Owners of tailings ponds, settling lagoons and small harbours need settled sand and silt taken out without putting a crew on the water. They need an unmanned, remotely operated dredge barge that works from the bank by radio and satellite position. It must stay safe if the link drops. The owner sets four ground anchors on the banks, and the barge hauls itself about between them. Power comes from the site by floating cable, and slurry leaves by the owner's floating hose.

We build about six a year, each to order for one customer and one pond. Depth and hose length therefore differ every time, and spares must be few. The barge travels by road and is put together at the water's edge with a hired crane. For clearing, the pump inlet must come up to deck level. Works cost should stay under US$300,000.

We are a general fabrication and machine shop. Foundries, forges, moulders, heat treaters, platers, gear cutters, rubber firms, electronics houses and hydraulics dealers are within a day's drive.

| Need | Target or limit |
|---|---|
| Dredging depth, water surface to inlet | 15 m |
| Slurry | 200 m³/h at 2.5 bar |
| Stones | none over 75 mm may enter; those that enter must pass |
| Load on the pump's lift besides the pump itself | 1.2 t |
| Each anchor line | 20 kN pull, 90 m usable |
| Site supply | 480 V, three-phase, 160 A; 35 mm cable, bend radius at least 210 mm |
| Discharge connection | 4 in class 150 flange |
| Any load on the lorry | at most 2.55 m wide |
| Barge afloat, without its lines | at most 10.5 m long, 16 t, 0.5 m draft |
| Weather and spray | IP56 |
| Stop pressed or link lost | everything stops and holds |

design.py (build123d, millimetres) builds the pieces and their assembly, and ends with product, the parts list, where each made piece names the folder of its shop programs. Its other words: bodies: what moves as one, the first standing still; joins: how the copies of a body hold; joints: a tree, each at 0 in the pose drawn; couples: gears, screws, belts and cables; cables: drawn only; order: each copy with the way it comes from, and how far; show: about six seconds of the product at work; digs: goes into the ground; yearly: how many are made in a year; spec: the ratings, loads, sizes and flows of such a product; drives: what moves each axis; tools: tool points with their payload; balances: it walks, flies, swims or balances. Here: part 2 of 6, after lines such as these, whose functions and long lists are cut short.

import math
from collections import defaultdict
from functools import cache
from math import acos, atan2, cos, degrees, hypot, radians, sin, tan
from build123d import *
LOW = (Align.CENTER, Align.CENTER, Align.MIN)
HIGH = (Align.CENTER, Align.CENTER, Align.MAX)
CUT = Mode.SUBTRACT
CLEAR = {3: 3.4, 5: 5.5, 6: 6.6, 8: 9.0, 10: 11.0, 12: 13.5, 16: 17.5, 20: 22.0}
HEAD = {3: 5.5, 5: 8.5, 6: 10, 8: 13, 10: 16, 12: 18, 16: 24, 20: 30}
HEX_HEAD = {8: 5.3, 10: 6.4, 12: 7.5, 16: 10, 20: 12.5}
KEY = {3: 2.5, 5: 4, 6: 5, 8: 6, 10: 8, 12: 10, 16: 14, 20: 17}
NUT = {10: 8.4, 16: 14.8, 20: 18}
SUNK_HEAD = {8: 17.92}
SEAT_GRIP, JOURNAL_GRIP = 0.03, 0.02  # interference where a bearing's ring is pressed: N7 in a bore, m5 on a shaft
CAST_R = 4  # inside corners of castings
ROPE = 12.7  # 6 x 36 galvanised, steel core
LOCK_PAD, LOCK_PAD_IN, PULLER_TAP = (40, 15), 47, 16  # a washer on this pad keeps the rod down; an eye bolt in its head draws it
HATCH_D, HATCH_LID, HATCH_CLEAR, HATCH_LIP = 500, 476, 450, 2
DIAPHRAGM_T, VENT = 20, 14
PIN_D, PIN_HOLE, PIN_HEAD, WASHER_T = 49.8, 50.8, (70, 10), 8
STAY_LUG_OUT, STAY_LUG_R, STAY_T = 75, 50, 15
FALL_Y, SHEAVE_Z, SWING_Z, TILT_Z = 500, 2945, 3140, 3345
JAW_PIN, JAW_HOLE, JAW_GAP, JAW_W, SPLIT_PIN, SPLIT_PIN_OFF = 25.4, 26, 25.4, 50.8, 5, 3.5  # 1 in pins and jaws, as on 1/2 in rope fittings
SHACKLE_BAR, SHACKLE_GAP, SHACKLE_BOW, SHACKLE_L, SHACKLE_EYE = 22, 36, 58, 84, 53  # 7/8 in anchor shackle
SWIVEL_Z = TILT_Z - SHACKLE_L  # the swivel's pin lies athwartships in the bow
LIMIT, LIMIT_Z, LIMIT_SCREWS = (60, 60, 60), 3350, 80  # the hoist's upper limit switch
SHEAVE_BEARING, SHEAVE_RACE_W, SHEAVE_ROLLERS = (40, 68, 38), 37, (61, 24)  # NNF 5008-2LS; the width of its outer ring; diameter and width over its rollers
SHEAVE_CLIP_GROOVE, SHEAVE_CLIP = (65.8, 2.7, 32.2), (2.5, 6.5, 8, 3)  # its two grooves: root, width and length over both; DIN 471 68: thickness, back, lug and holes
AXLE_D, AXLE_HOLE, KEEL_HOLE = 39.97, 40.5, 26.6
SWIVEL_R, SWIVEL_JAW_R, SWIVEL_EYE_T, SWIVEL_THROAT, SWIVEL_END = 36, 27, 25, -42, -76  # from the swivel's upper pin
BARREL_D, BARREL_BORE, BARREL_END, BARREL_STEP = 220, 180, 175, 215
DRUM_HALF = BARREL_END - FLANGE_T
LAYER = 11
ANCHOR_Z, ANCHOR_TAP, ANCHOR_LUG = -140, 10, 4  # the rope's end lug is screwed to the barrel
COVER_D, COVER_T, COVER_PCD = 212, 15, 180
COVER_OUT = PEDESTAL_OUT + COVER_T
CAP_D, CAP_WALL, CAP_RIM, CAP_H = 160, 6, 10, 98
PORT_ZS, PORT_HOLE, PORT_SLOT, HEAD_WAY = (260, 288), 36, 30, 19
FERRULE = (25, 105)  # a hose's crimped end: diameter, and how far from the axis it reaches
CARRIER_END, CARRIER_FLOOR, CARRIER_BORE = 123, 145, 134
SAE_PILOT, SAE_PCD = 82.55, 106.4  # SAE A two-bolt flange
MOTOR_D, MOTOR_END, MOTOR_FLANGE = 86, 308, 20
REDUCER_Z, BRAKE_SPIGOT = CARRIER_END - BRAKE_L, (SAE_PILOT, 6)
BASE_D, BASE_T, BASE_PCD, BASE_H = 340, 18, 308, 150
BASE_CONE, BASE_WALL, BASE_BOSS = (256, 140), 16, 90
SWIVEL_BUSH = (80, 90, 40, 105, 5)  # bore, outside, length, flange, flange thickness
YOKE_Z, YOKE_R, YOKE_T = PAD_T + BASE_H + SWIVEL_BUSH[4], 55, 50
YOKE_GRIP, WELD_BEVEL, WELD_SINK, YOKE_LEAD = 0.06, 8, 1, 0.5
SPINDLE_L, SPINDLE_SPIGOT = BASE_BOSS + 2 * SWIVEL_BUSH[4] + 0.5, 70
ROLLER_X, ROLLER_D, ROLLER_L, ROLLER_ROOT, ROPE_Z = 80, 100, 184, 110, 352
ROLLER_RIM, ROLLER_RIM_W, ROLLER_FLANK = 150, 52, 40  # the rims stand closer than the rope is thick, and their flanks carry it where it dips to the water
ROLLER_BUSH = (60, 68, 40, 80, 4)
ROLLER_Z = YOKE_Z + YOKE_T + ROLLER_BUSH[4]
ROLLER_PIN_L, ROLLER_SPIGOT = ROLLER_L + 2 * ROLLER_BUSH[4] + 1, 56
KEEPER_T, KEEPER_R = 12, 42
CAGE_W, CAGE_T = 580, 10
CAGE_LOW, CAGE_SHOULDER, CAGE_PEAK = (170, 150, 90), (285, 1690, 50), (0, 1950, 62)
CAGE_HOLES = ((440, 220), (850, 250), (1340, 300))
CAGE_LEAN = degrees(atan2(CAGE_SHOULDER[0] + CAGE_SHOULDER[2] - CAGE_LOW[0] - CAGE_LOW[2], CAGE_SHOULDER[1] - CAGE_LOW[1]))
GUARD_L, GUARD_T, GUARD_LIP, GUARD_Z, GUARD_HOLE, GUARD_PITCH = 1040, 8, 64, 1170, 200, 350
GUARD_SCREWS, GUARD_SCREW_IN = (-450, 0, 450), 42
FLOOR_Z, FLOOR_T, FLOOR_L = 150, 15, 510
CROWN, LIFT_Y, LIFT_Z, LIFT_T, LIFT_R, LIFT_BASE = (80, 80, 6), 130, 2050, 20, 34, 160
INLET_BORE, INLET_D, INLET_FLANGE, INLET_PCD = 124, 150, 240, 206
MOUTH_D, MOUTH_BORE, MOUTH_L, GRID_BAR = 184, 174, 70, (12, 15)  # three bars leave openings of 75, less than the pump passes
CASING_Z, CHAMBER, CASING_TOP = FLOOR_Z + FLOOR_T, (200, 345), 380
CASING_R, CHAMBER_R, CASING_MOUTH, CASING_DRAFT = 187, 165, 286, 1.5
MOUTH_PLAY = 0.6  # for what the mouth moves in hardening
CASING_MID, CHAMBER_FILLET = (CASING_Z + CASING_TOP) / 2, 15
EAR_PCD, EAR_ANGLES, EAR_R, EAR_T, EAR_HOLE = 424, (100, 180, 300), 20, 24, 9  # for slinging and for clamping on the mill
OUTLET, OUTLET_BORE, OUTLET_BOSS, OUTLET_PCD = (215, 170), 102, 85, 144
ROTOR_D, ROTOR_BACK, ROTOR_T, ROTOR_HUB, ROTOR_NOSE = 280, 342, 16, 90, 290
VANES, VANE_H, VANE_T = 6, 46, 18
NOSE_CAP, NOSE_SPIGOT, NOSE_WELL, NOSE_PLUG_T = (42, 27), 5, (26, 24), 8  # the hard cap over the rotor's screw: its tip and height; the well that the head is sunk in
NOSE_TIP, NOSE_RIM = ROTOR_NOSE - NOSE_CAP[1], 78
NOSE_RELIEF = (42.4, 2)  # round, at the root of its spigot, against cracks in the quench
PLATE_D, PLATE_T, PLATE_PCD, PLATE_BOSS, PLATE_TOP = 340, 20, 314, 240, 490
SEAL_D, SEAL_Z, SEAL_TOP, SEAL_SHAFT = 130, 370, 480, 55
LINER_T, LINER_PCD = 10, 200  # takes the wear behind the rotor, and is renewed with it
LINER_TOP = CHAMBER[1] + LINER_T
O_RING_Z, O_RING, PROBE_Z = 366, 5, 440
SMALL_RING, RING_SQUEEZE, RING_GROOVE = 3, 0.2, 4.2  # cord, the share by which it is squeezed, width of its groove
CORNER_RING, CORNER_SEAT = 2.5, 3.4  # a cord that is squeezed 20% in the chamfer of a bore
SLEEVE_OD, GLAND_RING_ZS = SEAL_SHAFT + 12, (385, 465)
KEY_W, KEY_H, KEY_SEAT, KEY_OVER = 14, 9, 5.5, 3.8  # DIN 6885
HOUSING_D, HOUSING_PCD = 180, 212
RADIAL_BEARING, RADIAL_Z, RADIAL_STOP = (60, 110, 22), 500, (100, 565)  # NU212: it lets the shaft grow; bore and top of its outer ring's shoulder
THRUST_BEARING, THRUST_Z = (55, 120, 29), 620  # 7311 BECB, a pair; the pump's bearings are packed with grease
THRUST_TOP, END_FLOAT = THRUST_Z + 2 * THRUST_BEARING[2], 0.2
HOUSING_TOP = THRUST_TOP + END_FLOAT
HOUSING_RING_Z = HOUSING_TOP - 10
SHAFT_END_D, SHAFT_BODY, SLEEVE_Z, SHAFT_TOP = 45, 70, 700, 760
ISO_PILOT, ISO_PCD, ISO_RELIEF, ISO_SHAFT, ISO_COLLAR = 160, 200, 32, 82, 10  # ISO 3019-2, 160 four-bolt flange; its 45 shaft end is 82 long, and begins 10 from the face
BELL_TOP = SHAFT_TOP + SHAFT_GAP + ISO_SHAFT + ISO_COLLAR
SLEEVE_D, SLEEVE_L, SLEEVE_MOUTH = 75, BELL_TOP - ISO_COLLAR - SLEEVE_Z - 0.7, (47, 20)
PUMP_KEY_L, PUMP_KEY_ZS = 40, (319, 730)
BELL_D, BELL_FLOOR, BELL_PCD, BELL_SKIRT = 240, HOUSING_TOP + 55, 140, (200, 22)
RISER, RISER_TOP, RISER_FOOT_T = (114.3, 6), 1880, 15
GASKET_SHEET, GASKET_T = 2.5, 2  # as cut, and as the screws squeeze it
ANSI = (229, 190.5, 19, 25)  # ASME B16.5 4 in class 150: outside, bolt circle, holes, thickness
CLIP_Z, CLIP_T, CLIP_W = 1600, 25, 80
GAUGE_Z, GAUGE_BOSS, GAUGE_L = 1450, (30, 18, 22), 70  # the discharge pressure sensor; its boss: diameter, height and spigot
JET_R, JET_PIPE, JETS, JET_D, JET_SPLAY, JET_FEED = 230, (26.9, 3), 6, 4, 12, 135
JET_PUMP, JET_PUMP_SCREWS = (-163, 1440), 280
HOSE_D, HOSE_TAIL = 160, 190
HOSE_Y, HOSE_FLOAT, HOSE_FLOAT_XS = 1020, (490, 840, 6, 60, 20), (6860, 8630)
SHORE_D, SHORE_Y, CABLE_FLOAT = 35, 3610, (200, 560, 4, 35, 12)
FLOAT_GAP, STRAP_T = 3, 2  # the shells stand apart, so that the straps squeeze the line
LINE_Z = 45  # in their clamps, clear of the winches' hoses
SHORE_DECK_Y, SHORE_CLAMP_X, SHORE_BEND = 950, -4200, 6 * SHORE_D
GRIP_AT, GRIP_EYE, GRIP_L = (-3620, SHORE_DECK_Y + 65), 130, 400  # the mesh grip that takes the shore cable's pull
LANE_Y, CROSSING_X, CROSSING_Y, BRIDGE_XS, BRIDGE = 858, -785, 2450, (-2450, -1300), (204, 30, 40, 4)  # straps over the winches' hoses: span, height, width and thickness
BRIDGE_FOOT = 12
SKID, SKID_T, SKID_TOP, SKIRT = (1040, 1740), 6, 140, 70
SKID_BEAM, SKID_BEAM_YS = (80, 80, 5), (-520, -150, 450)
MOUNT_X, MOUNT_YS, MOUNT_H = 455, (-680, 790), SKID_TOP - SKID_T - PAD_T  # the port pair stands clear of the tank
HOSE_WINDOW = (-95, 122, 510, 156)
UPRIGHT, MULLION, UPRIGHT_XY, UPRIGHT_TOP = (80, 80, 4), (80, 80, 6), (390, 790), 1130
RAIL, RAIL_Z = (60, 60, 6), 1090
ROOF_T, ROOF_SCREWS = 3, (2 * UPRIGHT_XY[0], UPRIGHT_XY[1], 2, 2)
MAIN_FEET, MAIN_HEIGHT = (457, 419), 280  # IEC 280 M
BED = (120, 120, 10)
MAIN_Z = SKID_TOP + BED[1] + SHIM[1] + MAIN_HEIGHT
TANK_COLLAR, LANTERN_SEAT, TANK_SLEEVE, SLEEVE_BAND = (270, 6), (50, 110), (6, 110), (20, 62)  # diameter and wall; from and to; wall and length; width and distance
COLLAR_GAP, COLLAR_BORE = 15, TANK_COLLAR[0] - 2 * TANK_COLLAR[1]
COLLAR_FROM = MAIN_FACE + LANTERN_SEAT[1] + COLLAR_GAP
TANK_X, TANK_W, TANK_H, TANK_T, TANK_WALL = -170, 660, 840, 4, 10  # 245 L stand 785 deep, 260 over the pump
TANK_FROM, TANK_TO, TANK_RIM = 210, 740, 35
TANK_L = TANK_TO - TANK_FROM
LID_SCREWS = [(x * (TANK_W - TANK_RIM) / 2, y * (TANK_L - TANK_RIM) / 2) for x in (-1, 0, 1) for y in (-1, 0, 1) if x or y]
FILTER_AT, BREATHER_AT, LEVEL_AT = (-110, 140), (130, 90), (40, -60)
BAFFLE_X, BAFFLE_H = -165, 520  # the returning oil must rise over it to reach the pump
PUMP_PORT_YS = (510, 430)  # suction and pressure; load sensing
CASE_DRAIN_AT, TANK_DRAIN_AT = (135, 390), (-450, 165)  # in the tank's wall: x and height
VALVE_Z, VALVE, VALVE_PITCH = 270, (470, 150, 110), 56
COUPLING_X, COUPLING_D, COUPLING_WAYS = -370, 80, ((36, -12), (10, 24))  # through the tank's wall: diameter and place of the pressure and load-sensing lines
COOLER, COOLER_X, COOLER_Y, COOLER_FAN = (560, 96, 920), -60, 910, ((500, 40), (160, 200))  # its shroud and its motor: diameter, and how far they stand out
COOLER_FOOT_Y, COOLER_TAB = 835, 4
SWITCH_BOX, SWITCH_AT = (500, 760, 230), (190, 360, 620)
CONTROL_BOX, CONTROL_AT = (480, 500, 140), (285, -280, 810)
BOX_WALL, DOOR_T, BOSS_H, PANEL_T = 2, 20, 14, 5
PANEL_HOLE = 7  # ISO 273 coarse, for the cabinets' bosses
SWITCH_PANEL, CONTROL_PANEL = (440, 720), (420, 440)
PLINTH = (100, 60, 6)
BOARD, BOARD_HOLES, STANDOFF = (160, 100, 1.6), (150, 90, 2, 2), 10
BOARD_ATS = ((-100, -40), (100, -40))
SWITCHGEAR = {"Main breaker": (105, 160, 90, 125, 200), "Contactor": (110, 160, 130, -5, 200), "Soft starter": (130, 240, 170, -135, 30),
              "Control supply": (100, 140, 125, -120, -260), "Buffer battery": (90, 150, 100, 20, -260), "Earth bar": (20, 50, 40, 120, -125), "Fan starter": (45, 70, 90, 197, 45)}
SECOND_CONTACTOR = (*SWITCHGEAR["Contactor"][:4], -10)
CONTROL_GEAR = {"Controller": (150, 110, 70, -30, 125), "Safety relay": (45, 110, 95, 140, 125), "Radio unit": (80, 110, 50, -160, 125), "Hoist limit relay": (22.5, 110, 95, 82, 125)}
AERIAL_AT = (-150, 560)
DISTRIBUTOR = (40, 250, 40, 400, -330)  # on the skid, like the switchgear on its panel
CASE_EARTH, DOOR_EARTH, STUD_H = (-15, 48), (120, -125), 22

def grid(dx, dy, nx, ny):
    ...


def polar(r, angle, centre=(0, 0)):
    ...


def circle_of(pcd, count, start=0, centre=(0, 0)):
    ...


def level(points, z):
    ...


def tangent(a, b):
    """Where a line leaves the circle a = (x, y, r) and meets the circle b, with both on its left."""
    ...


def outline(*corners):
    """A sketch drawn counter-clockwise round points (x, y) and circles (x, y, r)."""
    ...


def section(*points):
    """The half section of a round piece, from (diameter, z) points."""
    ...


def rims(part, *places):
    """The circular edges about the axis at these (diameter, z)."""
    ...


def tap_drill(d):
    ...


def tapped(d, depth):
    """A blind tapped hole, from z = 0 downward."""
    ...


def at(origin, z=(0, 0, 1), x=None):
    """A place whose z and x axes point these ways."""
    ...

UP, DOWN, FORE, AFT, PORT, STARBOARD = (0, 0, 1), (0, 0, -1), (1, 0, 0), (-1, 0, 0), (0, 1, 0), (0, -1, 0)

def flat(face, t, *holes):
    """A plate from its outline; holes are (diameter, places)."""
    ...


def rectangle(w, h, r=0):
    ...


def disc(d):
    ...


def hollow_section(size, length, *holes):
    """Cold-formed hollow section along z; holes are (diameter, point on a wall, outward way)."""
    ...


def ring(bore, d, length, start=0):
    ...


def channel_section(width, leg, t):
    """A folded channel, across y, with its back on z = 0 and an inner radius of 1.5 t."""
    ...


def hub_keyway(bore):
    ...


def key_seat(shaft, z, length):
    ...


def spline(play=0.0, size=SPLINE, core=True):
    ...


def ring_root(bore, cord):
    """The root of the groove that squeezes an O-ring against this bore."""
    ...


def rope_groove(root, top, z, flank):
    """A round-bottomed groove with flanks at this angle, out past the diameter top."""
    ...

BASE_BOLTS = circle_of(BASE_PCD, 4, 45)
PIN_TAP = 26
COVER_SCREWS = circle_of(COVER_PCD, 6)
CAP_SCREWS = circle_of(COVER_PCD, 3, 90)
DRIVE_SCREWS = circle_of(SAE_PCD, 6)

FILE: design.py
def make_winch_cap():
    """It has screws of its own and a slot underneath, so it comes off with the drum in place and the hoses connected."""
    bore, crown = CAP_D - 2 * CAP_WALL, CAP_H - CAP_WALL
    with BuildPart() as cap:
        revolve(section((bore, 0), (COVER_D, 0), (COVER_D, CAP_RIM), (CAP_D, CAP_RIM), (CAP_D, CAP_H), (0, CAP_H), (0, crown), (bore, crown)), Axis.Z)
        fillet(rims(cap, (CAP_D, CAP_H)), 8)
        chamfer(rims(cap, (COVER_D, CAP_RIM)), 1)
        with Locations(*COVER_SCREWS):
            Hole(HEAD_WAY / 2)
        with Locations(*CAP_SCREWS):
            Hole(CLEAR[6] / 2)
        with Locations(at((0, -CAP_D / 2, PORT_ZS[1] - COVER_OUT), STARBOARD)):
            Cylinder(PORT_HOLE / 2, 2 * CAP_WALL, align=HIGH, mode=CUT)  # hose way
        with Locations((0, -COVER_D / 2)):
            Box(PORT_SLOT, COVER_D - bore + 2 * CAP_WALL, PORT_ZS[1] - COVER_OUT, align=LOW, mode=CUT)
    return cap.part


# ---------------------------------------------------------------- fairleads

BASE_BOSS_D = 126
BASE_MOUTH, BASE_BOSS_Z = BASE_CONE[0] - 2 * BASE_WALL, BASE_H - BASE_BOSS
BASE_HOLLOW = [(BASE_BOSS_D, BASE_BOSS_Z), (BASE_BOSS_D + 4, BASE_BOSS_Z + 16), (BASE_BOSS_D + 46, BASE_BOSS_Z + 16), (BASE_MOUTH, BASE_T), (BASE_MOUTH + 6, 0)]


def make_fairlead_base():
    bore = SWIVEL_BUSH[1]
    with BuildPart() as base:
        revolve(section((BASE_D + 1, 0), (BASE_D, BASE_T), (BASE_CONE[0], BASE_T), (BASE_CONE[1], BASE_H), (bore, BASE_H), (bore, BASE_BOSS_Z), *BASE_HOLLOW), Axis.Z)
        fillet(rims(base, *BASE_HOLLOW[1:3]), CAST_R)
        chamfer(rims(base, (bore, BASE_H), (bore, BASE_BOSS_Z)), 1)
        with Locations(*BASE_BOLTS):
            Hole(CLEAR[16] / 2)
    return base.part


ROLLER_HOLES = grid(2 * ROLLER_X, 0, 2, 1)
YOKE_BORES = ((SPINDLE_SPIGOT, [(0, 0)]), (ROLLER_SPIGOT, ROLLER_HOLES))


def make_fairlead_yoke():
    with BuildPart() as yoke:
        add(flat(outline((-ROLLER_X, 0, YOKE_R), (ROLLER_X, 0, YOKE_R)), YOKE_T, *YOKE_BORES))
        chamfer([e for e in yoke.edges().filter_by(GeomType.CIRCLE) if e.radius < YOKE_R - 1], YOKE_LEAD)
    return yoke.part


def make_spindle_washer():
    return flat(disc(SWIVEL_BUSH[3]), WASHER_T, (CLEAR[16], [(0, 0)]))


def yoke_pin(bore, bush, length):
    spigot, journal, end = bore + YOKE_GRIP, bush[0] - 0.2, WELD_SINK - YOKE_T
    with BuildPart() as pin:
        revolve(section((0, end), (spigot, end), (spigot, 0), (journal, 0), (journal, length), (0, length)), Axis.Z)
        chamfer(rims(pin, (journal, length)), 1)
        chamfer(rims(pin, (spigot, end)), WELD_BEVEL)
        with Locations((0, 0, length)):
            add(tapped(16, PIN_TAP), mode=CUT)
    return pin.part


def make_swivel_spindle():
    return yoke_pin(SPINDLE_SPIGOT, SWIVEL_BUSH, SPINDLE_L)


def make_roller_pin():
    return yoke_pin(ROLLER_SPIGOT, ROLLER_BUSH, ROLLER_PIN_L)


ROLLER_RIMS = [ROPE_Z - ROLLER_Z + way * ROLLER_RIM_W / 2 for way in (-1, 1)]


def make_fairlead_roller():
    bore, (low, high) = ROLLER_BUSH[1], ROLLER_RIMS
    with BuildPart() as roller:
        revolve(section((bore, 0), (ROLLER_D, 0), (ROLLER_D, low), (ROLLER_RIM, low), (ROLLER_RIM, high), (ROLLER_D, high), (ROLLER_D, ROLLER_L), (bore, ROLLER_L)), Axis.Z)
        chamfer(rims(roller, (bore, 0), (bore, ROLLER_L), (ROLLER_D, 0), (ROLLER_D, ROLLER_L), (ROLLER_RIM, low), (ROLLER_RIM, high)), 1)
        revolve(rope_groove(ROLLER_ROOT, ROLLER_RIM, ROPE_Z - ROLLER_Z, ROLLER_FLANK), Axis.Z, mode=CUT)
    return roller.part


def make_rope_keeper():
    return flat(outline((-ROLLER_X, 0, KEEPER_R), (ROLLER_X, 0, KEEPER_R)), KEEPER_T, (CLEAR[16], ROLLER_HOLES))


# ---------------------------------------------------------------- pump

INLET_SCREWS = circle_of(INLET_PCD, 6)
PLATE_SCREWS = circle_of(PLATE_PCD, 8, 15)
OUTLET_SCREWS = circle_of(OUTLET_PCD, 4, 0, OUTLET)
LINER_SCREWS = circle_of(LINER_PCD, 4, 45)
HOUSING_SCREWS = circle_of(HOUSING_PCD, 6)
BELL_SCREWS = circle_of(BELL_PCD, 6)
ISO_SCREWS = circle_of(ISO_PCD, 4, 45)
ANSI_BOLTS = circle_of(ANSI[1], 8, 22.5)
CLIP_XS = (-CLIP_W / 4, CLIP_W / 4)
JET_FEED_AT = polar(JET_R, JET_FEED)
GUARD_X = CAGE_LOW[0] + CAGE_LOW[2] + (GUARD_Z - CAGE_LOW[1]) * tan(radians(CAGE_LEAN))
GUARD_HOLES = [(way * (GUARD_X + s * sin(radians(CAGE_LEAN)) - GUARD_SCREW_IN * cos(radians(CAGE_LEAN))),
                GUARD_Z + s * cos(radians(CAGE_LEAN)) + GUARD_SCREW_IN * sin(radians(CAGE_LEAN))) for way in (1, -1) for s in GUARD_SCREWS]
FITTING_HOLES = [(OUTLET[0] + x, CLIP_Z) for x in CLIP_XS] + [(JET_PUMP[0], JET_PUMP[1] + way * JET_PUMP_SCREWS / 2) for way in (-1, 1)]


def cage_cheek(*holes):
    mirrored = [(-x, z, r) for x, z, r in (CAGE_SHOULDER, CAGE_LOW)]
    return flat(outline(CAGE_LOW, CAGE_SHOULDER, CAGE_PEAK, *mirrored), CAGE_T, *[(d, [(0, z)]) for z, d in CAGE_HOLES], (CLEAR[8], GUARD_HOLES), *holes)


def make_cage_cheek():
    return cage_cheek()


def make_cage_back():
    return cage_cheek((CLEAR[12], FITTING_HOLES))


def make_cage_floor():
    return flat(rectangle(FLOOR_L, CAGE_W), FLOOR_T, (INLET_D + 0.6, [(0, 0)]), (CLEAR[12], INLET_SCREWS), (20, [JET_FEED_AT]))


def make_cage_crown():
    return hollow_section(CROWN, CAGE_W, (VENT / 2, (0, -CROWN[1] / 2, CAGE_W / 2), STARBOARD))


def make_lifting_lug():
    """It stands along the crown, in the plane of the two falls."""
    base, half = CAGE_PEAK[1] + CROWN[1] / 2 - LIFT_Z, LIFT_BASE / 2
    return flat(outline((-half, base), (half, base), (half, base + 12), (0, 0, LIFT_R), (-half, base + 12)), LIFT_T, (KEEL_HOLE, [(0, 0)]))


def make_cage_guard():
    with BuildPart() as guard:
        extrude(channel_section(CAGE_W, GUARD_LIP, GUARD_T), GUARD_L / 2, both=True)
        with GridLocations(GUARD_PITCH, 0, 3, 1):
            Hole(GUARD_HOLE / 2)
        with Locations(*[at((s, 0, GUARD_SCREW_IN), PORT) for s in GUARD_SCREWS]):
            Hole(8 / 2)
    return guard.part


JET_ARC = 359.8  # the hoop's ends are welded across their root gap
JET_ANGLES = [360 * (k + 0.5) / JETS for k in range(JETS)]


def jet_way(angle):
    return (*polar(sin(radians(JET_SPLAY)), angle), -cos(radians(JET_SPLAY)))


def make_jet_ring():
    with BuildPart() as hoop:
        with BuildSketch(Plane.XZ):
            with Locations((JET_R, 0)):
                Circle(JET_PIPE[0] / 2)
                Circle(JET_PIPE[0] / 2 - JET_PIPE[1], mode=CUT)
        revolve(axis=Axis.Z, revolution_arc=JET_ARC)
        with Locations(*[Location(Plane((*polar(JET_R, a), 0), z_dir=jet_way(a))) for a in JET_ANGLES]):
            Cylinder(JET_D / 2, JET_PIPE[0], align=LOW, mode=CUT)
        with Locations(JET_FEED_AT):
            Cylinder(16 / 2, JET_PIPE[0], align=LOW, mode=CUT)
    return hoop.part


def make_inlet_nozzle():
    with BuildPart() as nozzle:
        revolve(section((MOUTH_BORE, 0), (MOUTH_D, 0), (MOUTH_D, FLOOR_Z - 15), (INLET_FLANGE, FLOOR_Z - 15), (INLET_FLANGE, FLOOR_Z), (INLET_D - 0.2, FLOOR_Z),
                        (INLET_D - 0.2, CHAMBER[0]), (INLET_BORE, CHAMBER[0]), (INLET_BORE, MOUTH_L), (MOUTH_BORE, GRID_BAR[1])), Axis.Z)
        chamfer(rims(nozzle, (MOUTH_D, 0), (INLET_D - 0.2, CHAMBER[0])), 1)
        with Locations(*INLET_SCREWS):
            Hole(CLEAR[12] / 2)
    return nozzle.part


def make_inlet_grid():
    with BuildPart() as bars:
        with BuildSketch():
            with PolarLocations(0, 3):
                Rectangle(MOUTH_BORE, GRID_BAR[0], align=(Align.MIN, Align.CENTER))
            Circle(MOUTH_BORE / 2, mode=Mode.INTERSECT)
        extrude(amount=GRID_BAR[1])
    return bars.part


CHANNEL_FROM = tangent((0, 0, CHAMBER_R - OUTLET_BORE / 2 - 4), (*OUTLET, 0))[0]
CASING_TAP = 20
EAR_HOLES = [polar(EAR_PCD / 2, angle) for angle in EAR_ANGLES]


def casing_body(stock=0.0):
    """The casing's outside: bowl, tangential throat, outlet boss and ears, drafted both ways from the middle; with stock, as it is cast."""
    half, slope, (a, b) = CASING_TOP - CASING_MID + stock, tan(radians(CASING_DRAFT)), (CHANNEL_FROM, OUTLET)
    foot, end = (half - stock) * slope, -stock * slope
    with BuildPart() as body:
        for centre, r in (((0, 0), CASING_R), (OUTLET, OUTLET_BOSS)):
            with Locations((*centre, CASING_MID)):
                Cone(r + foot, r + end, half, align=LOW)
        with BuildSketch(Plane((*a, CASING_MID), (a[1] - b[1], b[0] - a[0], 0), (b[0] - a[0], b[1] - a[1], 0))):
            r = OUTLET_BORE / 2 + 22
            Polygon((-r - foot, 0), (r + foot, 0), (r + end, half), (-r - end, half), align=None)
        extrude(amount=hypot(b[0] - a[0], b[1] - a[1]))
        with BuildSketch(Plane.XY.offset(CASING_MID)):
            for angle in EAR_ANGLES:
                with Locations(polar(EAR_PCD / 2 - EAR_R, angle)):
                    SlotCenterToCenter(2 * EAR_R, 2 * EAR_R, rotation=angle)
        extrude(amount=EAR_T / 2, taper=3)
        mirror(about=Plane.XY.offset(CASING_MID))
        fillet([e for e in body.edges() if e.is_interior], CAST_R)
    return body.part


def casing_room():
    with BuildPart() as room:
        with BuildSketch(Plane.XY.offset(CHAMBER[0])) as plan:
            Circle(CHAMBER_R)
            add(outline((*CHANNEL_FROM, OUTLET_BORE / 2), (*OUTLET, OUTLET_BORE / 2)))
            fillet([v for v in plan.vertices() if abs(hypot(v.X, v.Y) - CHAMBER_R) < 0.01 and abs(v.Y) > 1], 10)  # the tongue
        extrude(amount=CHAMBER[1] - CHAMBER[0])
        fillet(room.edges().filter_by(Axis.Z, reverse=True), CHAMBER_FILLET)
    return room.part


def make_pump_casing():
    with BuildPart() as casing:
        add(casing_body())
        add(casing_room(), mode=CUT)
        with Locations((0, 0, CASING_TOP)):
            Hole(CASING_MOUTH / 2, CASING_TOP - CHAMBER[1])
            with Locations(OUTLET):
                Hole(OUTLET_BORE / 2 - 3, CASING_TOP - CHAMBER[1] + CHAMBER_FILLET)
            with Locations(*PLATE_SCREWS):
                add(tapped(12, CASING_TAP), mode=CUT)
            with Locations(*OUTLET_SCREWS):
                add(tapped(10, CASING_TAP), mode=CUT)
            with Locations(*EAR_HOLES):
                Hole(EAR_HOLE / 2)
        with Locations((0, 0, CHAMBER[0])):
            Hole(INLET_D / 2, CHAMBER[0] - CASING_Z)
        chamfer(rims(casing, (CASING_MOUTH, CASING_TOP), (INLET_D, CASING_Z)), 1)
        with Locations(*[at((x, y, CASING_Z), DOWN) for x, y in INLET_SCREWS]):
            add(tapped(12, CASING_TAP), mode=CUT)
    return casing.part


def rotor_body(stock=0.0):
    """Disc, hub and vanes; with stock, as they are cast."""
    face, tip = ROTOR_BACK - ROTOR_T, ROTOR_D / 2 - 8
    with BuildPart() as body:
        revolve(section((0, ROTOR_NOSE - stock), (ROTOR_HUB - 4, ROTOR_NOSE - stock), (ROTOR_HUB, face), (ROTOR_D - 1, face), (ROTOR_D, ROTOR_BACK - 1),
                        (ROTOR_D - (stock + 1) / 10, ROTOR_BACK + stock), (0, ROTOR_BACK + stock)), Axis.Z)
        with BuildSketch(Plane.XY.offset(face)):
            with PolarLocations((tip + ROTOR_HUB / 2 + 14) / 2, VANES):
                SlotOverall(tip - ROTOR_HUB / 2 - 14, VANE_T)
        extrude(amount=-VANE_H, taper=2)
        fillet([e for e in body.edges().filter_by_position(Axis.Z, face, face) if hypot((e @ 0).X, (e @ 0).Y) < tip + 1], CAST_R)
    return body.part


def make_pump_rotor(stock=0.0):
    bore = SHAFT_END_D - 2 * stock
    with BuildPart() as rotor:
        add(rotor_body())
        Hole(bore / 2)
        chamfer(rims(rotor, (bore, ROTOR_BACK)), 1 + stock)
        extrude(hub_keyway(SHAFT_END_D), ROTOR_BACK, mode=CUT)
    return rotor.part


def make_nose_cap():
    """Hardened through to 50 HRC like the rotor, and renewed with it. The screw's head lies deep in its well, behind a plug."""
    rim, spigot, floor, top = NOSE_RIM, SHAFT_END_D - 0.4, NOSE_TIP + NOSE_WELL[1], ROTOR_NOSE + NOSE_SPIGOT
    relief = [(NOSE_RELIEF[0], ROTOR_NOSE + up) for up in (0, NOSE_RELIEF[1])]
    with BuildPart() as cap:
        revolve(section((NOSE_WELL[0], NOSE_TIP), (NOSE_CAP[0], NOSE_TIP), (rim, ROTOR_NOSE - 5), (rim, ROTOR_NOSE), *relief, (spigot, relief[1][1]), (spigot, top),
                        (CLEAR[16], top), (CLEAR[16], floor), (NOSE_WELL[0], floor)), Axis.Z)
        fillet(rims(cap, (NOSE_CAP[0], NOSE_TIP)), 8)
        fillet(rims(cap, *relief), NOSE_RELIEF[1] / 2 - 0.05)
    return cap.part


LINER_TAP, LINER_SINK = 14, 18.4


def make_back_liner():
    """Its wet face is on top."""
    with BuildPart() as liner:
        add(flat(disc(CASING_MOUTH - MOUTH_PLAY), LINER_T, (SLEEVE_OD + 2, [(0, 0)])))
        with Locations(*level(LINER_SCREWS, LINER_T)):
            CounterSinkHole(CLEAR[8] / 2, LINER_SINK / 2, counter_sink_angle=90)
    return liner.part


def make_radial_spacer():  # it stands on the seal's gland and holds the outer ring against its shoulder
    return ring(RADIAL_STOP[0], RADIAL_BEARING[1] - 0.2, RADIAL_Z - SEAL_TOP - END_FLOAT)


def make_seal_plate():
    spigot, top, root, half = CASING_MOUTH - MOUTH_PLAY, CASING_TOP + PLATE_T, ring_root(CASING_MOUTH, O_RING), 3.3
    with BuildPart() as plate:
        revolve(section((SLEEVE_OD + 2, LINER_TOP), (spigot, LINER_TOP), (spigot, O_RING_Z - half), (root, O_RING_Z - half), (root, O_RING_Z + half), (spigot, O_RING_Z + half),
                        (spigot, CASING_TOP), (PLATE_D, CASING_TOP), (PLATE_D, top), (PLATE_BOSS, top), (PLATE_BOSS, PLATE_TOP), (SEAL_D, PLATE_TOP), (SEAL_D, SEAL_Z), (SLEEVE_OD + 2, SEAL_Z)), Axis.Z)
        chamfer(rims(plate, (spigot, LINER_TOP), (PLATE_D, top)), 1)
        chamfer(rims(plate, (SEAL_D, PLATE_TOP)), CORNER_SEAT)
        with Locations(*level(PLATE_SCREWS, top)):
            Hole(CLEAR[12] / 2)
        with Locations(*[(x, y, PLATE_TOP) for x, y in HOUSING_SCREWS]):
            add(tapped(12, CASING_TAP), mode=CUT)
        with Locations(*[at(p, DOWN) for p in level(LINER_SCREWS, LINER_TOP)]):
            add(tapped(8, LINER_TAP), mode=CUT)
        with Locations(at((0, -PLATE_BOSS / 2, PROBE_Z), STARBOARD)):  # oil filler, shut by the moisture probe with thread sealant
            Cylinder(16 / 2, CASING_TAP, align=HIGH, mode=CUT)
            Cylinder(tap_drill(16) / 2, (PLATE_BOSS - SEAL_D) / 2 + 5, align=HIGH, mode=CUT)
    return plate.part

def make_bearing_housing():
    """Both seats are H7: the outer rings slide in, and the radial bearing keeps its play."""
    low, high, relief, spigot, stop = RADIAL_BEARING[1] + 0.02, THRUST_BEARING[1] + 0.02, RADIAL_BEARING[1] + 1, SEAL_D - 0.06, RADIAL_Z + RADIAL_BEARING[2]
    body, root, groove = HOUSING_D - 0.06, ring_root(HOUSING_D, SMALL_RING), (HOUSING_RING_Z - RING_GROOVE / 2, HOUSING_RING_Z + RING_GROOVE / 2)
    with BuildPart() as housing:
        revolve(section((low, SEAL_TOP), (spigot, SEAL_TOP), (spigot, PLATE_TOP), (PLATE_BOSS, PLATE_TOP), (PLATE_BOSS, PLATE_TOP + PLATE_T), (body, PLATE_TOP + PLATE_T),
                        (body, groove[0]), (root, groove[0]), (root, groove[1]), (body, groove[1]), (body, HOUSING_TOP),
                        (high, HOUSING_TOP), (high, THRUST_Z), (relief, THRUST_Z), (relief, RADIAL_STOP[1]), RADIAL_STOP, (RADIAL_STOP[0], stop), (low, stop)), Axis.Z)
        chamfer(rims(housing, (low, SEAL_TOP), (spigot, SEAL_TOP), (high, HOUSING_TOP), (body, HOUSING_TOP), (PLATE_BOSS, PLATE_TOP + PLATE_T)), 1)
        with Locations(*level(HOUSING_SCREWS, PLATE_TOP)):
            Hole(CLEAR[12] / 2)
        with Locations(*[(x, y, HOUSING_TOP) for x, y in BELL_SCREWS]):
            add(tapped(10, CASING_TAP), mode=CUT)
    return housing.part


def make_motor_bell():
    """Its skirt passes over the housing's O-ring, outside the screws."""
    bore, skirt, hem = THRUST_BEARING[1] - 16, BELL_SKIRT[0], HOUSING_TOP - BELL_SKIRT[1]
    with BuildPart() as bell:
        revolve(section((bore, HOUSING_TOP), (HOUSING_D, HOUSING_TOP), (HOUSING_D, hem), (skirt, hem), (skirt, BELL_FLOOR), (BELL_D, BELL_TOP - 45), (BELL_D, BELL_TOP),
                        (ISO_PILOT, BELL_TOP), (ISO_PILOT, BELL_FLOOR), (bore, BELL_FLOOR)), Axis.Z)
        chamfer(rims(bell, (HOUSING_D, hem)), 2)
        chamfer(rims(bell, (ISO_PILOT, BELL_TOP)), CORNER_SEAT)
        with Locations(*level(BELL_SCREWS, BELL_FLOOR)):
            Hole(CLEAR[10] / 2)
        with Locations(*[(x, y, BELL_TOP) for x, y in ISO_SCREWS]):
            add(tapped(16, PIN_TAP), mode=CUT)
    return bell.part


SHAFT_LOW, THREAD_FROM = ROTOR_NOSE + NOSE_SPIGOT + 1, THRUST_TOP + 2


def make_pump_shaft(stock=0.0):
    """The rotor's screw clamps rotor, seal sleeve and the radial bearing's inner ring against the shoulder. Both bearing seats are ground."""
    seat, step, relief, over = SEAL_SHAFT - 0.04, ROTOR_BACK + 1, RADIAL_Z + 0.5, JOURNAL_GRIP + 2 * stock
    end, journal, shoulder, thrust = SHAFT_END_D - 0.02, RADIAL_BEARING[0] + over, RADIAL_Z + RADIAL_BEARING[2], THRUST_BEARING[0]
    with BuildPart() as shaft:
        revolve(section((0, SHAFT_LOW), (end, SHAFT_LOW), (end, step), (seat, step), (seat, relief), (journal, relief), (journal, shoulder),
                        (SHAFT_BODY, shoulder), (SHAFT_BODY, THRUST_Z), (thrust + over, THRUST_Z), (thrust + over, THREAD_FROM - 9), (thrust, THREAD_FROM - 6),
                        (thrust - 3, THREAD_FROM - 6), (thrust - 3, THREAD_FROM),
                        (thrust, THREAD_FROM), (thrust, SLEEVE_Z), (end, SLEEVE_Z), (end, SHAFT_TOP), (0, SHAFT_TOP)), Axis.Z)
        chamfer(rims(shaft, (end, SHAFT_LOW), (end, SHAFT_TOP), (seat, step), (thrust, SLEEVE_Z)), 1)
        chamfer(rims(shaft, (journal, relief)), 1 + stock)
        for z in PUMP_KEY_ZS:
            extrude(key_seat(SHAFT_END_D, z, PUMP_KEY_L), KEY_H, mode=CUT)
        with Locations(at((0, 0, SHAFT_LOW), DOWN)):
            add(tapped(16, PIN_TAP), mode=CUT)
    return shaft.part


def make_coupling_sleeve():
    mouth, seat = SLEEVE_MOUTH[0], SLEEVE_L - SLEEVE_MOUTH[1]
    with BuildPart() as sleeve:
        revolve(section((SHAFT_END_D, 0), (SLEEVE_D, 0), (SLEEVE_D, SLEEVE_L), (mouth, SLEEVE_L), (mouth, seat), (SHAFT_END_D, seat - 2)), Axis.Z)
        chamfer(rims(sleeve, (SHAFT_END_D, 0), (SLEEVE_D, 0), (mouth, SLEEVE_L), (SLEEVE_D, SLEEVE_L)), 1)
        extrude(hub_keyway(SHAFT_END_D), SLEEVE_L, mode=CUT)
    return sleeve.part


RISER_FROM = CASING_TOP + GASKET_T
RISER_L = RISER_TOP - ANSI[3] - RISER_FROM - RISER_FOOT_T


GAUGE_HOLE = (0, -RISER[0] / 2, GAUGE_Z - RISER_FROM - RISER_FOOT_T)


def make_riser_pipe():
    with BuildPart() as pipe:
        add(ring(RISER[0] - 2 * RISER[1], RISER[0], RISER_L))
        with Locations(at(GAUGE_HOLE, STARBOARD)):
            Cylinder(GAUGE_BOSS[2] / 2, 2 * RISER[1], align=HIGH, mode=CUT)
    return pipe.part


def make_riser_foot():
    return flat(disc(2 * OUTLET_BOSS), RISER_FOOT_T, (OUTLET_BORE, [(0, 0)]), (CLEAR[10], circle_of(OUTLET_PCD, 4)))


def make_riser_gasket():
    return flat(disc(2 * OUTLET_BOSS), GASKET_SHEET, (OUTLET_BORE, [(0, 0)]), (CLEAR[10], circle_of(OUTLET_PCD, 4)))


def make_discharge_flange():  # ASME B16.5 4 in class 150, tapped
    return flat(disc(ANSI[0]), ANSI[3], (OUTLET_BORE, [(0, 0)]), (16, ANSI_BOLTS))


def make_discharge_gasket():
    return flat(disc(ANSI[0]), GASKET_SHEET, (OUTLET_BORE, [(0, 0)]), (CLEAR[16], ANSI_BOLTS))


CLIP_OUT = CAGE_W / 2 - OUTLET[1]


def make_riser_clip():
    with BuildPart() as clip:
        with BuildSketch():
            Rectangle(CLIP_W, CLIP_OUT, align=(Align.CENTER, Align.MIN))
            Circle(RISER[0] / 2, mode=CUT)
            Rectangle(CLIP_W, 2 * 44, mode=CUT)
        extrude(amount=CLIP_T)
        with Locations(*[at((x, CLIP_OUT, CLIP_T / 2), PORT) for x in CLIP_XS]):
            add(tapped(12, CASING_TAP), mode=CUT)
    return clip.part


# ---------------------------------------------------------------- floats

def strap_places(size):
    return [way * (size[1] + size[3]) / 6 for way in (-1, 1)]


def float_body(size, bore, inset=0.0):
    """Half a float along x, above the line; with an inset, the room inside its wall."""
    d, length, wall, groove, depth = size
    r, end = d / 2, length / 2
    grooves = [(x + way * (groove / 2 + top * depth / 4), r if top else r - depth) for x in strap_places(size) for way, top in ((-1, 1), (-1, 0), (1, 0), (1, 1))]
    with BuildPart() as body:
        with BuildSketch() as profile:
            Polygon((-end, bore / 2), (end, bore / 2), (end - d / 80, r), *grooves[::-1], (d / 80 - end, r), align=None)
            fillet([v for v in profile.vertices() if abs(v.X) > length / 3], 4 * wall)
            fillet([v for v in profile.vertices() if abs(v.X) < length / 3 and abs(v.Y - r) < 0.01], 2 * wall)
            fillet([v for v in profile.vertices() if abs(v.Y - r + depth) < 0.01], wall)
            if inset:
                offset(amount=-inset)
        revolve(axis=Axis.X, revolution_arc=180)
        split(bisect_by=Plane.XY.offset(FLOAT_GAP / 2 + inset))
        fillet(body.edges().group_by(Axis.Z)[0], 1.5 * wall - inset)
    return body.part


def float_shell(size, bore):
    with BuildPart() as shell:
        add(float_body(size, bore))
        add(float_body(size, bore, size[2]), mode=CUT)
    return shell.part


def make_hose_float_shell():
    return float_shell(HOSE_FLOAT, HOSE_D)


def make_cable_float_shell():
    return float_shell(CABLE_FLOAT, SHORE_D)


# ---------------------------------------------------------------- power unit

SKID_MOUNTS = [(way * MOUNT_X, y) for way in (-1, 1) for y in MOUNT_YS]
COOLER_XS = (-COOLER[0] / 2 + 40, COOLER[0] / 2 - 40)
COOLER_SCREWS = [(COOLER_X + x, COOLER_FOOT_Y) for x in COOLER_XS]
SKID_CORNER = 2.5 * SKID_T + 6


def make_skid_tray():
    """Drawn as it is folded, skirts up: y runs to starboard."""
    (w, l), c = SKID, SKID_CORNER
    with BuildPart() as tray:
        extrude(channel_section(l, SKIRT, SKID_T), w / 2 - c, both=True)
        extrude(Rot(0, 0, 90) * channel_section(w, SKIRT, SKID_T), l / 2 - c, both=True)
        extrude(Pos(HOSE_WINDOW[0], -HOSE_WINDOW[1]) * rectangle(*HOSE_WINDOW[2:], 20), SKID_T, mode=CUT)
        with Locations(*[(x, -y) for x, y in SKID_MOUNTS]):
            Hole(CLEAR[16] / 2)
        with Locations(*[(x, -y) for x, y in COOLER_SCREWS]):
            Hole(CLEAR[10] / 2)
        with Locations(*[(x, -y) for x, y in gear_screws(DISTRIBUTOR)]):
            Hole(5 / 2)
    return tray.part


SKID_BEAM_L = SKID[0] - 2 * SKID_CORNER
BED_L = MAIN_FEET[1] + 120
BED_HOLES = [(0, BED[1] / 2, BED_L / 2 + way * MAIN_FEET[1] / 2) for way in (-1, 1)]


def make_skid_beam():
    return hollow_section(SKID_BEAM, SKID_BEAM_L)


def make_motor_bed():
    return hollow_section(BED, BED_L, *[(CLEAR[20], p, PORT) for p in BED_HOLES])


UPRIGHT_L, MULLION_L = UPRIGHT_TOP - SKID_TOP, RAIL_Z - RAIL[1] / 2 - SKID_TOP
SIDE_RAIL_L, END_RAIL_L = 2 * UPRIGHT_XY[1] - UPRIGHT[1], 2 * UPRIGHT_XY[0] - UPRIGHT[0]
DRAIN = (VENT / 2, (-UPRIGHT[0] / 2, 0, 20), AFT)
HANG_XS, STEADY_Y = (-170, 170), -200  # the control cabinet hangs from the rail and is screwed to the middle upright
STEADY_HOLE = (0, -MULLION[1] / 2, CONTROL_AT[2] + STEADY_Y - SKID_TOP)
ROOF_HOLES = [(0, RAIL[1] / 2, SIDE_RAIL_L / 2 + way * ROOF_SCREWS[1] / 2) for way in (-1, 1)]
HANG_HOLES = [(0, -RAIL[1] / 2, SIDE_RAIL_L / 2 - CONTROL_AT[1] - x) for x in HANG_XS]
END_RAIL_VENT = (VENT / 2, (0, -RAIL[1] / 2, END_RAIL_L / 2), STARBOARD)
END_RAIL_TAPS = [(RAIL[0] / 2, 0, END_RAIL_L / 2 + COOLER_X + x) for x in COOLER_XS]  # for the cooler's lugs


def make_corner_upright():
    return hollow_section(UPRIGHT, UPRIGHT_L, DRAIN)


def make_middle_upright():
    return hollow_section(MULLION, MULLION_L, DRAIN, (6, STEADY_HOLE, STARBOARD))


def make_side_rail():
    return hollow_section(RAIL, SIDE_RAIL_L, *[(6, p, PORT) for p in ROOF_HOLES], *[(6, p, STARBOARD) for p in HANG_HOLES])


def make_end_rail():
    return hollow_section(RAIL, END_RAIL_L, END_RAIL_VENT, *[(6, p, FORE) for p in END_RAIL_TAPS])


def make_upright_cap():
    return flat(rectangle(*UPRIGHT[:2], 2 * UPRIGHT[2]), WASHER_T)


def make_lifting_eye():
    return flat(outline((-32, 0), (32, 0), (0, 64, 28)), STAY_T, (26, [(0, 64)]))


def make_unit_roof():
    w, l = 2 * UPRIGHT_XY[0] + RAIL[0] - 20, 2 * UPRIGHT_XY[1] + RAIL[0] - 20
    with BuildPart() as roof:
        with BuildSketch():
            Rectangle(w, l)
            with GridLocations(2 * UPRIGHT_XY[0], 2 * UPRIGHT_XY[1], 2, 2):
                Rectangle(UPRIGHT[0] + 16, UPRIGHT[1] + 16, mode=CUT)
            with GridLocations(*ROOF_SCREWS):
                Circle(CLEAR[6] / 2, mode=CUT)
            with Locations(AERIAL_AT):
                Circle(CLEAR[16] / 2, mode=CUT)
        extrude(amount=ROOF_T)
    return roof.part


WALL_PUMP = (-TANK_X, MAIN_Z - SKID_TOP - TANK_H / 2)
WALL_VALVE = VALVE_Z - SKID_TOP - TANK_H / 2
VALVE_SCREWS = [(way * (VALVE[0] / 2 - 16), WALL_VALVE + VALVE[2] / 2 + 15) for way in (-1, 1)]
COLLAR_L = TANK_FROM - COLLAR_FROM
WALL_PORTS = [(x - TANK_X, z - SKID_TOP - TANK_H / 2) for x, z in (CASE_DRAIN_AT, TANK_DRAIN_AT)]


def make_tank_wall():
    return flat(rectangle(TANK_W, TANK_H), TANK_WALL, (COLLAR_BORE, [WALL_PUMP]), (10, VALVE_SCREWS), (20, WALL_PORTS),
                (COUPLING_D + 0.6, [(COUPLING_X - TANK_X, WALL_PUMP[1])]))


def make_tank_shell():
    with BuildPart() as shell:
        extrude(channel_section(TANK_W, TANK_L - TANK_WALL, TANK_T), TANK_H / 2, both=True)
    return shell.part


def make_tank_baffle():  # its clipped corner lets the tank drain
    length = TANK_L - TANK_WALL - TANK_T
    ways = [(d + 20, [(y - TANK_FROM - TANK_WALL, MAIN_Z - SKID_TOP)]) for (d, _), y in zip(COUPLING_WAYS, PUMP_PORT_YS)]
    return flat(outline((25, 0), (length, 0), (length, BAFFLE_H), (0, BAFFLE_H), (0, 25)), TANK_T, *ways)


def lid_frame(t, screw):
    with BuildPart() as frame:
        with BuildSketch():
            RectangleRounded(TANK_W, TANK_L, 4)
            RectangleRounded(TANK_W - 2 * TANK_RIM, TANK_L - 2 * TANK_RIM, 20, mode=CUT)
            with Locations(*LID_SCREWS):
                Circle(screw / 2, mode=CUT)
        extrude(amount=t)
    return frame.part


def make_tank_rim():
    return lid_frame(TANK_WALL, 8)


def make_tank_gasket():
    return lid_frame(GASKET_SHEET, CLEAR[8])


FILTER_SCREWS = [(FILTER_AT[0], FILTER_AT[1] + way * 70) for way in (-1, 1)]


def make_tank_lid():
    return flat(rectangle(TANK_W, TANK_L, 4), TANK_WALL, (CLEAR[8], LID_SCREWS), (101, [FILTER_AT]), (8, FILTER_SCREWS), (20, [BREATHER_AT, LEVEL_AT]))


def make_tank_collar():
    return ring(COLLAR_BORE, TANK_COLLAR[0], COLLAR_L)


PLINTH_L, PLINTH_YS = SWITCH_BOX[2], (-190, 190)
PLINTH_HOLES = [(PLINTH[0] / 2, 0, z) for z in (60, PLINTH_L - 50)]


def make_cabinet_plinth():
    return hollow_section(PLINTH, PLINTH_L, *[(6, p, FORE) for p in PLINTH_HOLES])


def panel_corners(panel):
    return grid(panel[0] - 24, panel[1] - 24, 2, 2)


def gear_screws(gear):
    return [(gear[3], gear[4] + way * (gear[1] / 2 + 9)) for way in (-1, 1)]


SWITCH_TAPS = [p for gear in (*SWITCHGEAR.values(), SECOND_CONTACTOR) for p in gear_screws(gear)]
CONTROL_TAPS = [p for gear in CONTROL_GEAR.values() for p in gear_screws(gear)]
BOARD_TAPS = [(a + x, b + y) for a, b in BOARD_ATS for x, y in grid(*BOARD_HOLES)]


def make_switchgear_panel():
    return flat(rectangle(*SWITCH_PANEL, 4), PANEL_T, (PANEL_HOLE, panel_corners(SWITCH_PANEL)), (5, SWITCH_TAPS))


def make_control_panel():
    return flat(rectangle(*CONTROL_PANEL, 4), PANEL_T, (PANEL_HOLE, panel_corners(CONTROL_PANEL)), (5, CONTROL_TAPS), (3, BOARD_TAPS))


def make_valve_driver_board():
    return flat(rectangle(*BOARD[:2]), BOARD[2], (3.2, grid(*BOARD_HOLES)))


# ---------------------------------------------------------------- bought parts

def cap_screw(d, length):
    with BuildPart() as screw:
        revolve(section((0, -length), (d - 0.8, -length), (d, 0.4 - length), (d, 0), (HEAD[d], 0), (HEAD[d], 0.9 * d), (0.88 * HEAD[d], d), (0, d)), Axis.Z)
        with BuildSketch(Plane.XY.offset(d)):
            RegularPolygon(KEY[d] / 2, 6, major_radius=False)
        extrude(amount=-0.55 * d, mode=CUT)
    return screw.part


def set_screw(d, length):
    with BuildPart() as screw:
        revolve(section((0, -length), (d - 1.2, -length), (d, 0.6 - length), (d, 0), (0, 0)), Axis.Z)
        with BuildSketch():
            RegularPolygon(d / 4, 6, major_radius=False)
        extrude(amount=-0.6 * d, mode=CUT)
    return screw.part


def countersunk_screw(d, length):
    with BuildPart() as screw:
        revolve(section((0, -length), (d - 1.6, -length), (d, 0.8 - length), (d, (d - SUNK_HEAD[d]) / 2), (SUNK_HEAD[d], 0), (0, 0)), Axis.Z)
        with BuildSketch():
            RegularPolygon(5 / 2, 6, major_radius=False)
        extrude(amount=-3, mode=CUT)
    return screw.part


def hex_bolt(d, length):
    with BuildPart() as bolt:
        with BuildSketch():
            RegularPolygon(HEAD[d] / 2, 6, major_radius=False)
        extrude(amount=HEX_HEAD[d])
        revolve(section((0, -length), (d - 1.2, -length), (d, 0.6 - length), (d, 0), (0, 0)), Axis.Z)
    return bolt.part


def hex_nut(d):
    with BuildPart() as nut:
        with BuildSketch():
            RegularPolygon(HEAD[d] / 2, 6, major_radius=False)
            Circle(d / 2, mode=CUT)
        extrude(amount=NUT[d])
    return nut.part


def turned(*points):
    with BuildPart() as part:
        revolve(section(*points), Axis.Z)
    return part.part


def bearing_ring(size, outer):
    bore, d, width = size
    middle = (bore + d) / 2
    return ring(middle + 0.1, d, width) if outer else ring(bore, middle - 0.1, width)


def grooved_ring(size, outer):
    """A deep-groove bearing's ring, which the balls tie to its mate along the axis; their row is drawn as a ridge on the inner ring"""
    bore, d, width = size
    middle, half = (bore + d) / 2, width / 4 + 0.1 * outer
    with BuildPart() as race:
        add(bearing_ring(size, outer))
        revolve(section((middle - 1, width / 2 - half), (middle - 1 + 2 * half, width / 2), (middle - 1, width / 2 + half)), Axis.Z, mode=CUT if outer else Mode.ADD)
    return race.part


def sheave_ring(outer):
    """A ring of the sheave's bearing, about its middle; the two rows of rollers are drawn as a band on the inner ring"""
    (bore, d, width), (root, groove, over) = SHEAVE_BEARING, SHEAVE_CLIP_GROOVE
    width, (band_d, band_w) = SHEAVE_RACE_W if outer else width, [size + 0.2 * outer for size in SHEAVE_ROLLERS]
    with BuildPart() as race:
        with Locations((0, 0, -width / 2)):
            add(bearing_ring((bore, d, width), outer))
        add(ring(bore, band_d, band_w, -band_w / 2), mode=CUT if outer else Mode.ADD)
        if outer:
            for start in (-over / 2, over / 2 - groove):
                add(ring(root, d, groove, start), mode=CUT)
    return race.part


def make_sheave_circlip():
    r, (t, back, lug, eye) = SHEAVE_CLIP_GROOVE[0] / 2, SHEAVE_CLIP
    with BuildPart() as clip:
        with BuildSketch():
            with Locations((0, back / 4)):
                Circle(r + 3 * back / 4)
            with Locations(*[polar(r + lug / 2, -90 + way * 10) for way in (-1, 1)]):
                Circle(lug / 2)
                Circle(eye / 2, mode=CUT)
            Circle(r, mode=CUT)
            Rectangle(back, 2 * r, align=(Align.CENTER, Align.MAX), mode=CUT)
        extrude(amount=t)
    return clip.part


def lip_seal(size):
    bore, d, width = size
    return turned((bore, width / 2), (bore + 4, 0), (bore + 8, 0), (bore + 8, width - 4), (d - 6, width - 4), (d - 6, 0), (d, 0), (d, width), (bore + 4, width))


def flanged_bush(size):
    bore, d, length, flange, t = size
    return turned((bore, t - length), (d + SEAT_GRIP, t - length), (d + SEAT_GRIP, 0), (flange, 0), (flange, t), (bore, t))


def parallel_key(length):
    with BuildPart() as key:
        with BuildSketch():
            SlotOverall(length, KEY_W)
        extrude(amount=KEY_H)
    return key.part


def make_hatch_frame():
    return turned((HATCH_CLEAR, -45), (HATCH_D, -45), (HATCH_D, -HATCH_LIP), (HATCH_D + 12, -HATCH_LIP), (HATCH_D + 12, 0), (HATCH_LID + 2, 0), (HATCH_LID + 2, -14), (HATCH_CLEAR, -14))


def make_hatch_lid():
    with BuildPart() as lid:
        revolve(section((0, -20), (HATCH_CLEAR - 4, -20), (HATCH_CLEAR - 4, -14), (HATCH_LID, -14), (HATCH_LID, 0), (50, 0), (50, -10), (0, -10)), Axis.Z)
        with BuildSketch():
            RegularPolygon(12, 6, major_radius=False)
        extrude(amount=-10)
    return lid.part


def make_hull_anode():
    with BuildPart() as anode:
        Box(420, 40, 5, align=LOW)
        with BuildSketch():
            RectangleRounded(300, 100, 20)
        extrude(amount=35, taper=12)
    return anode.part


def make_shackle_bow():
    """Its pin lies along x, through the origin."""
    leg, r = (SHACKLE_GAP + SHACKLE_BAR) / 2, (SHACKLE_BOW + SHACKLE_BAR) / 2
    centre = (0, SHACKLE_BOW / 2 - JAW_PIN / 2 - SHACKLE_L - 0.05, r)
    x, z = tangent(centre, (leg, -18, 0))[0]
    with BuildPart() as bow:
        with BuildLine(Plane.XZ) as path:
            Line((leg, -18), (x, z))
            ThreePointArc((x, z), (0, centre[1] - r), (-x, z))
            Line((-x, z), (-leg, -18))
        with BuildSketch(Plane(path.wire() @ 0, z_dir=path.wire() % 0)):
            Circle(SHACKLE_BAR / 2 - 0.5)
        sweep(path=path.wire())
        with Locations(*[at((way * leg, 0, 0), FORE) for way in (-1, 1)]):
            Cylinder(SHACKLE_EYE / 2, SHACKLE_BAR)
        with Locations(at((0, 0, 0), FORE)):
            Hole(JAW_HOLE / 2)
    return bow.part


def jaw_pin(grip, head):
    """Its head lies under z = 0."""
    end = grip + SPLIT_PIN_OFF + 8
    with BuildPart() as pin:
        revolve(section((0, -head), (38, -head), (38, 0), (JAW_PIN, 0), (JAW_PIN, end - 2), (JAW_PIN - 4, end), (0, end)), Axis.Z)
        with Locations(at((0, 0, grip + SPLIT_PIN_OFF), FORE)):
            Hole(SPLIT_PIN / 2)
    return pin.part


LOAD_PIN_HEAD = 30


def make_split_pin():  # drawn before its legs are spread
    with BuildPart() as pin:
        with Locations(at((JAW_PIN / 2 + 2, 0, 0), AFT)):
            Cylinder(SPLIT_PIN / 2 - 0.05, 40, align=LOW)
        with Locations((JAW_PIN / 2 + 5, 0, 0)):
            Cylinder(5, SPLIT_PIN + 0.5)
            Hole(2.2)
    return pin.part


def make_swivel_jaw():
    """Its pin lies along y, through the origin."""
    with BuildPart() as jaw:
        extrude(Plane.XZ * outline((0, 0, SWIVEL_JAW_R), (-25, SWIVEL_END), (25, SWIVEL_END)), JAW_W / 2, both=True)
        with Locations((0, 0, SWIVEL_THROAT)):
            Box(3 * SWIVEL_JAW_R, JAW_GAP, 2 * -SWIVEL_THROAT, align=LOW, mode=CUT)
        with Locations(at((0, 0, 0), PORT)):
            Hole(JAW_HOLE / 2)
        add(swivel_stem(0.2), mode=CUT)
    return jaw.part


def swivel_stem(play=0.0):
    neck, head = SWIVEL_END + 16 - play / 2, SWIVEL_END + 28 + play / 2
    with BuildPart(mode=Mode.PRIVATE) as stem:
        revolve(section((0, SWIVEL_END - 15), (24 + play, SWIVEL_END - 15), (24 + play, neck), (36 + play, neck), (36 + play, head), (0, head)), Axis.Z)
    return stem.part


def make_swivel_eye():
    with BuildPart() as eye:
        with Locations(at((0, 0, SWING_Z - SWIVEL_Z), PORT)):
            Cylinder(SWIVEL_R, SWIVEL_EYE_T)
            Hole(AXLE_HOLE / 2)
        add(swivel_stem())
    return eye.part


def make_limit_switch():
    """Its back on z = 0; y is up, and it looks down."""
    with BuildPart() as switch:
        Box(LIMIT_SCREWS + 20, 30, 5, align=LOW)
        Box(*LIMIT, align=LOW)
        with Locations(at((0, -LIMIT[1] / 2, LIMIT[2] - 22), STARBOARD)):
            Cylinder(20, 15, align=LOW)
        with GridLocations(LIMIT_SCREWS, 0, 2, 1):
            Hole(CLEAR[6] / 2)
    return switch.part


def line_clamp(lines, width):
    """A split block on its weld plate, across y, drawn with its rubber inserts squeezed; lines are (diameter, y)."""
    with BuildPart() as clamp:
        Box(50, width + 20, 5, align=LOW)
        Box(40, width, LINE_Z + 30, align=LOW)
        for d, y in lines:
            with Locations(at((0, y, LINE_Z), FORE)):
                Hole(d / 2)
    return clamp.part


def make_cable_grip():
    """Its thimble lies on z = 0; the mesh, drawn as a plain sleeve, lies aft of it"""
    mouth = Vector(-GRIP_EYE, SHORE_DECK_Y - GRIP_AT[1], LINE_Z - LOCK_PAD[1])
    start, end = Vector(-16, 0, WASHER_T / 2), mouth + Vector(-20, SHORE_D / 2 + 4, 0)
    with BuildPart() as grip:
        add(ring(CLEAR[16], LOCK_PAD[0], WASHER_T))
        with Locations(at(mouth, AFT)):
            add(ring(SHORE_D, SHORE_D + 6, GRIP_L))
        with BuildLine() as leg:
            FilletPolyline(start, start + Vector(-34, 0, 0), end + Vector(30, 0, 0), end, radius=15)
        with BuildSketch(Plane(start, z_dir=AFT)):
            Circle(3)
        sweep(path=leg.wire())
    return grip.part


def make_hose_bridge():
    span, high, width, t = BRIDGE
    with BuildPart() as bridge:
        Box(width, span + 2 * t, high + t, align=LOW)
        fillet(bridge.edges().filter_by(Axis.X).group_by(Axis.Z)[-1], 2 * t)
        Box(width, span + 2 * (t + BRIDGE_FOOT), t, align=LOW)
        Box(width, span, high, align=LOW, mode=CUT)
    return bridge.part


def make_earth_stud():
    return turned((0, 0), (30, 0), (30, 8), (20, 8), (20, 10), (13, 10), (13, 17), (8, 17), (8, STUD_H), (0, STUD_H))


def o_ring(root, cord):
    with BuildPart() as seal:
        Torus((root + cord) / 2, cord / 2)
    return seal.part


CORNER_IN = CORNER_SEAT * (1 - sin(radians(45)))  # from each face to the middle of a ring that lies in a chamfer


def corner_ring(bore):
    return o_ring(bore + 2 * CORNER_IN - CORNER_RING, CORNER_RING)


def make_rope_coil():
    """One full layer and half of a second, with the lug on its end."""
    wraps = int(2 * DRUM_HALF / ROPE)
    points = [(BARREL_D, -DRUM_HALF + 1), (BARREL_D, wraps * ROPE - DRUM_HALF + 1)]
    for k in reversed(range(wraps)):
        top, z = BARREL_D + 2 * ROPE + 2 * LAYER * (k >= wraps // 2), k * ROPE - DRUM_HALF + 1
        points += [(top - 7, z + ROPE)] * (k in (wraps - 1, wraps // 2 - 1)) + [(top, z + ROPE / 2), (top - 7, z)]
    with BuildPart() as coil:
        revolve(section(*points), Axis.Z)
        with Locations(at((BARREL_D / 2 + ROPE, 0, ANCHOR_Z), FORE)):
            CounterBoreHole(CLEAR[8] / 2, HEAD[8] / 2 + 1, ROPE - ANCHOR_LUG, 2 * ROPE)
    return coil.part


def make_winch_motor():
    face = CARRIER_FLOOR
    with BuildPart() as motor:
        extrude(Pos(0, 0, face) * outline((-SAE_PCD / 2, 0, 11), (0, 0, MOTOR_D / 2), (SAE_PCD / 2, 0, 11), (0, 0, MOTOR_D / 2)), MOTOR_FLANGE, dir=UP)
        revolve(section((0, face - 6), (SAE_PILOT, face - 6), (SAE_PILOT, face), (MOTOR_D - 2, face), (MOTOR_D - 2, MOTOR_END - 62), (MOTOR_D, MOTOR_END - 62), (MOTOR_D, MOTOR_END), (0, MOTOR_END)), Axis.Z)
        revolve(section((0, face - 6), (35.2, face - 6), (35.2, face + 70), (62, face + 70), (62, face + 90), (0, face + 90)), Axis.Z, mode=CUT)
        with Locations(*DRIVE_SCREWS[::3]):
            Hole(CLEAR[12] / 2)
        with Locations(*[at((0, -FERRULE[1], z), PORT) for z in PORT_ZS]):
            Cylinder(FERRULE[0] / 2, FERRULE[1] - MOTOR_D / 2 + 5, align=LOW)
    return motor.part


MOTOR_SPLINE = (CARRIER_END - 34, CARRIER_END + 8)
BRAKE_SPLINE = (REDUCER_Z - 36, REDUCER_Z + 4)


def make_winch_motor_shaft():
    face = CARRIER_FLOOR
    with BuildPart() as shaft:
        revolve(section((0, MOTOR_SPLINE[1]), (35, MOTOR_SPLINE[1]), (35, face + 70.1), (61.8, face + 70.1), (61.8, face + 89.9), (0, face + 89.9)), Axis.Z)
        extrude(Pos(0, 0, MOTOR_SPLINE[0]) * spline(), MOTOR_SPLINE[1] - MOTOR_SPLINE[0], dir=UP)
    return shaft.part
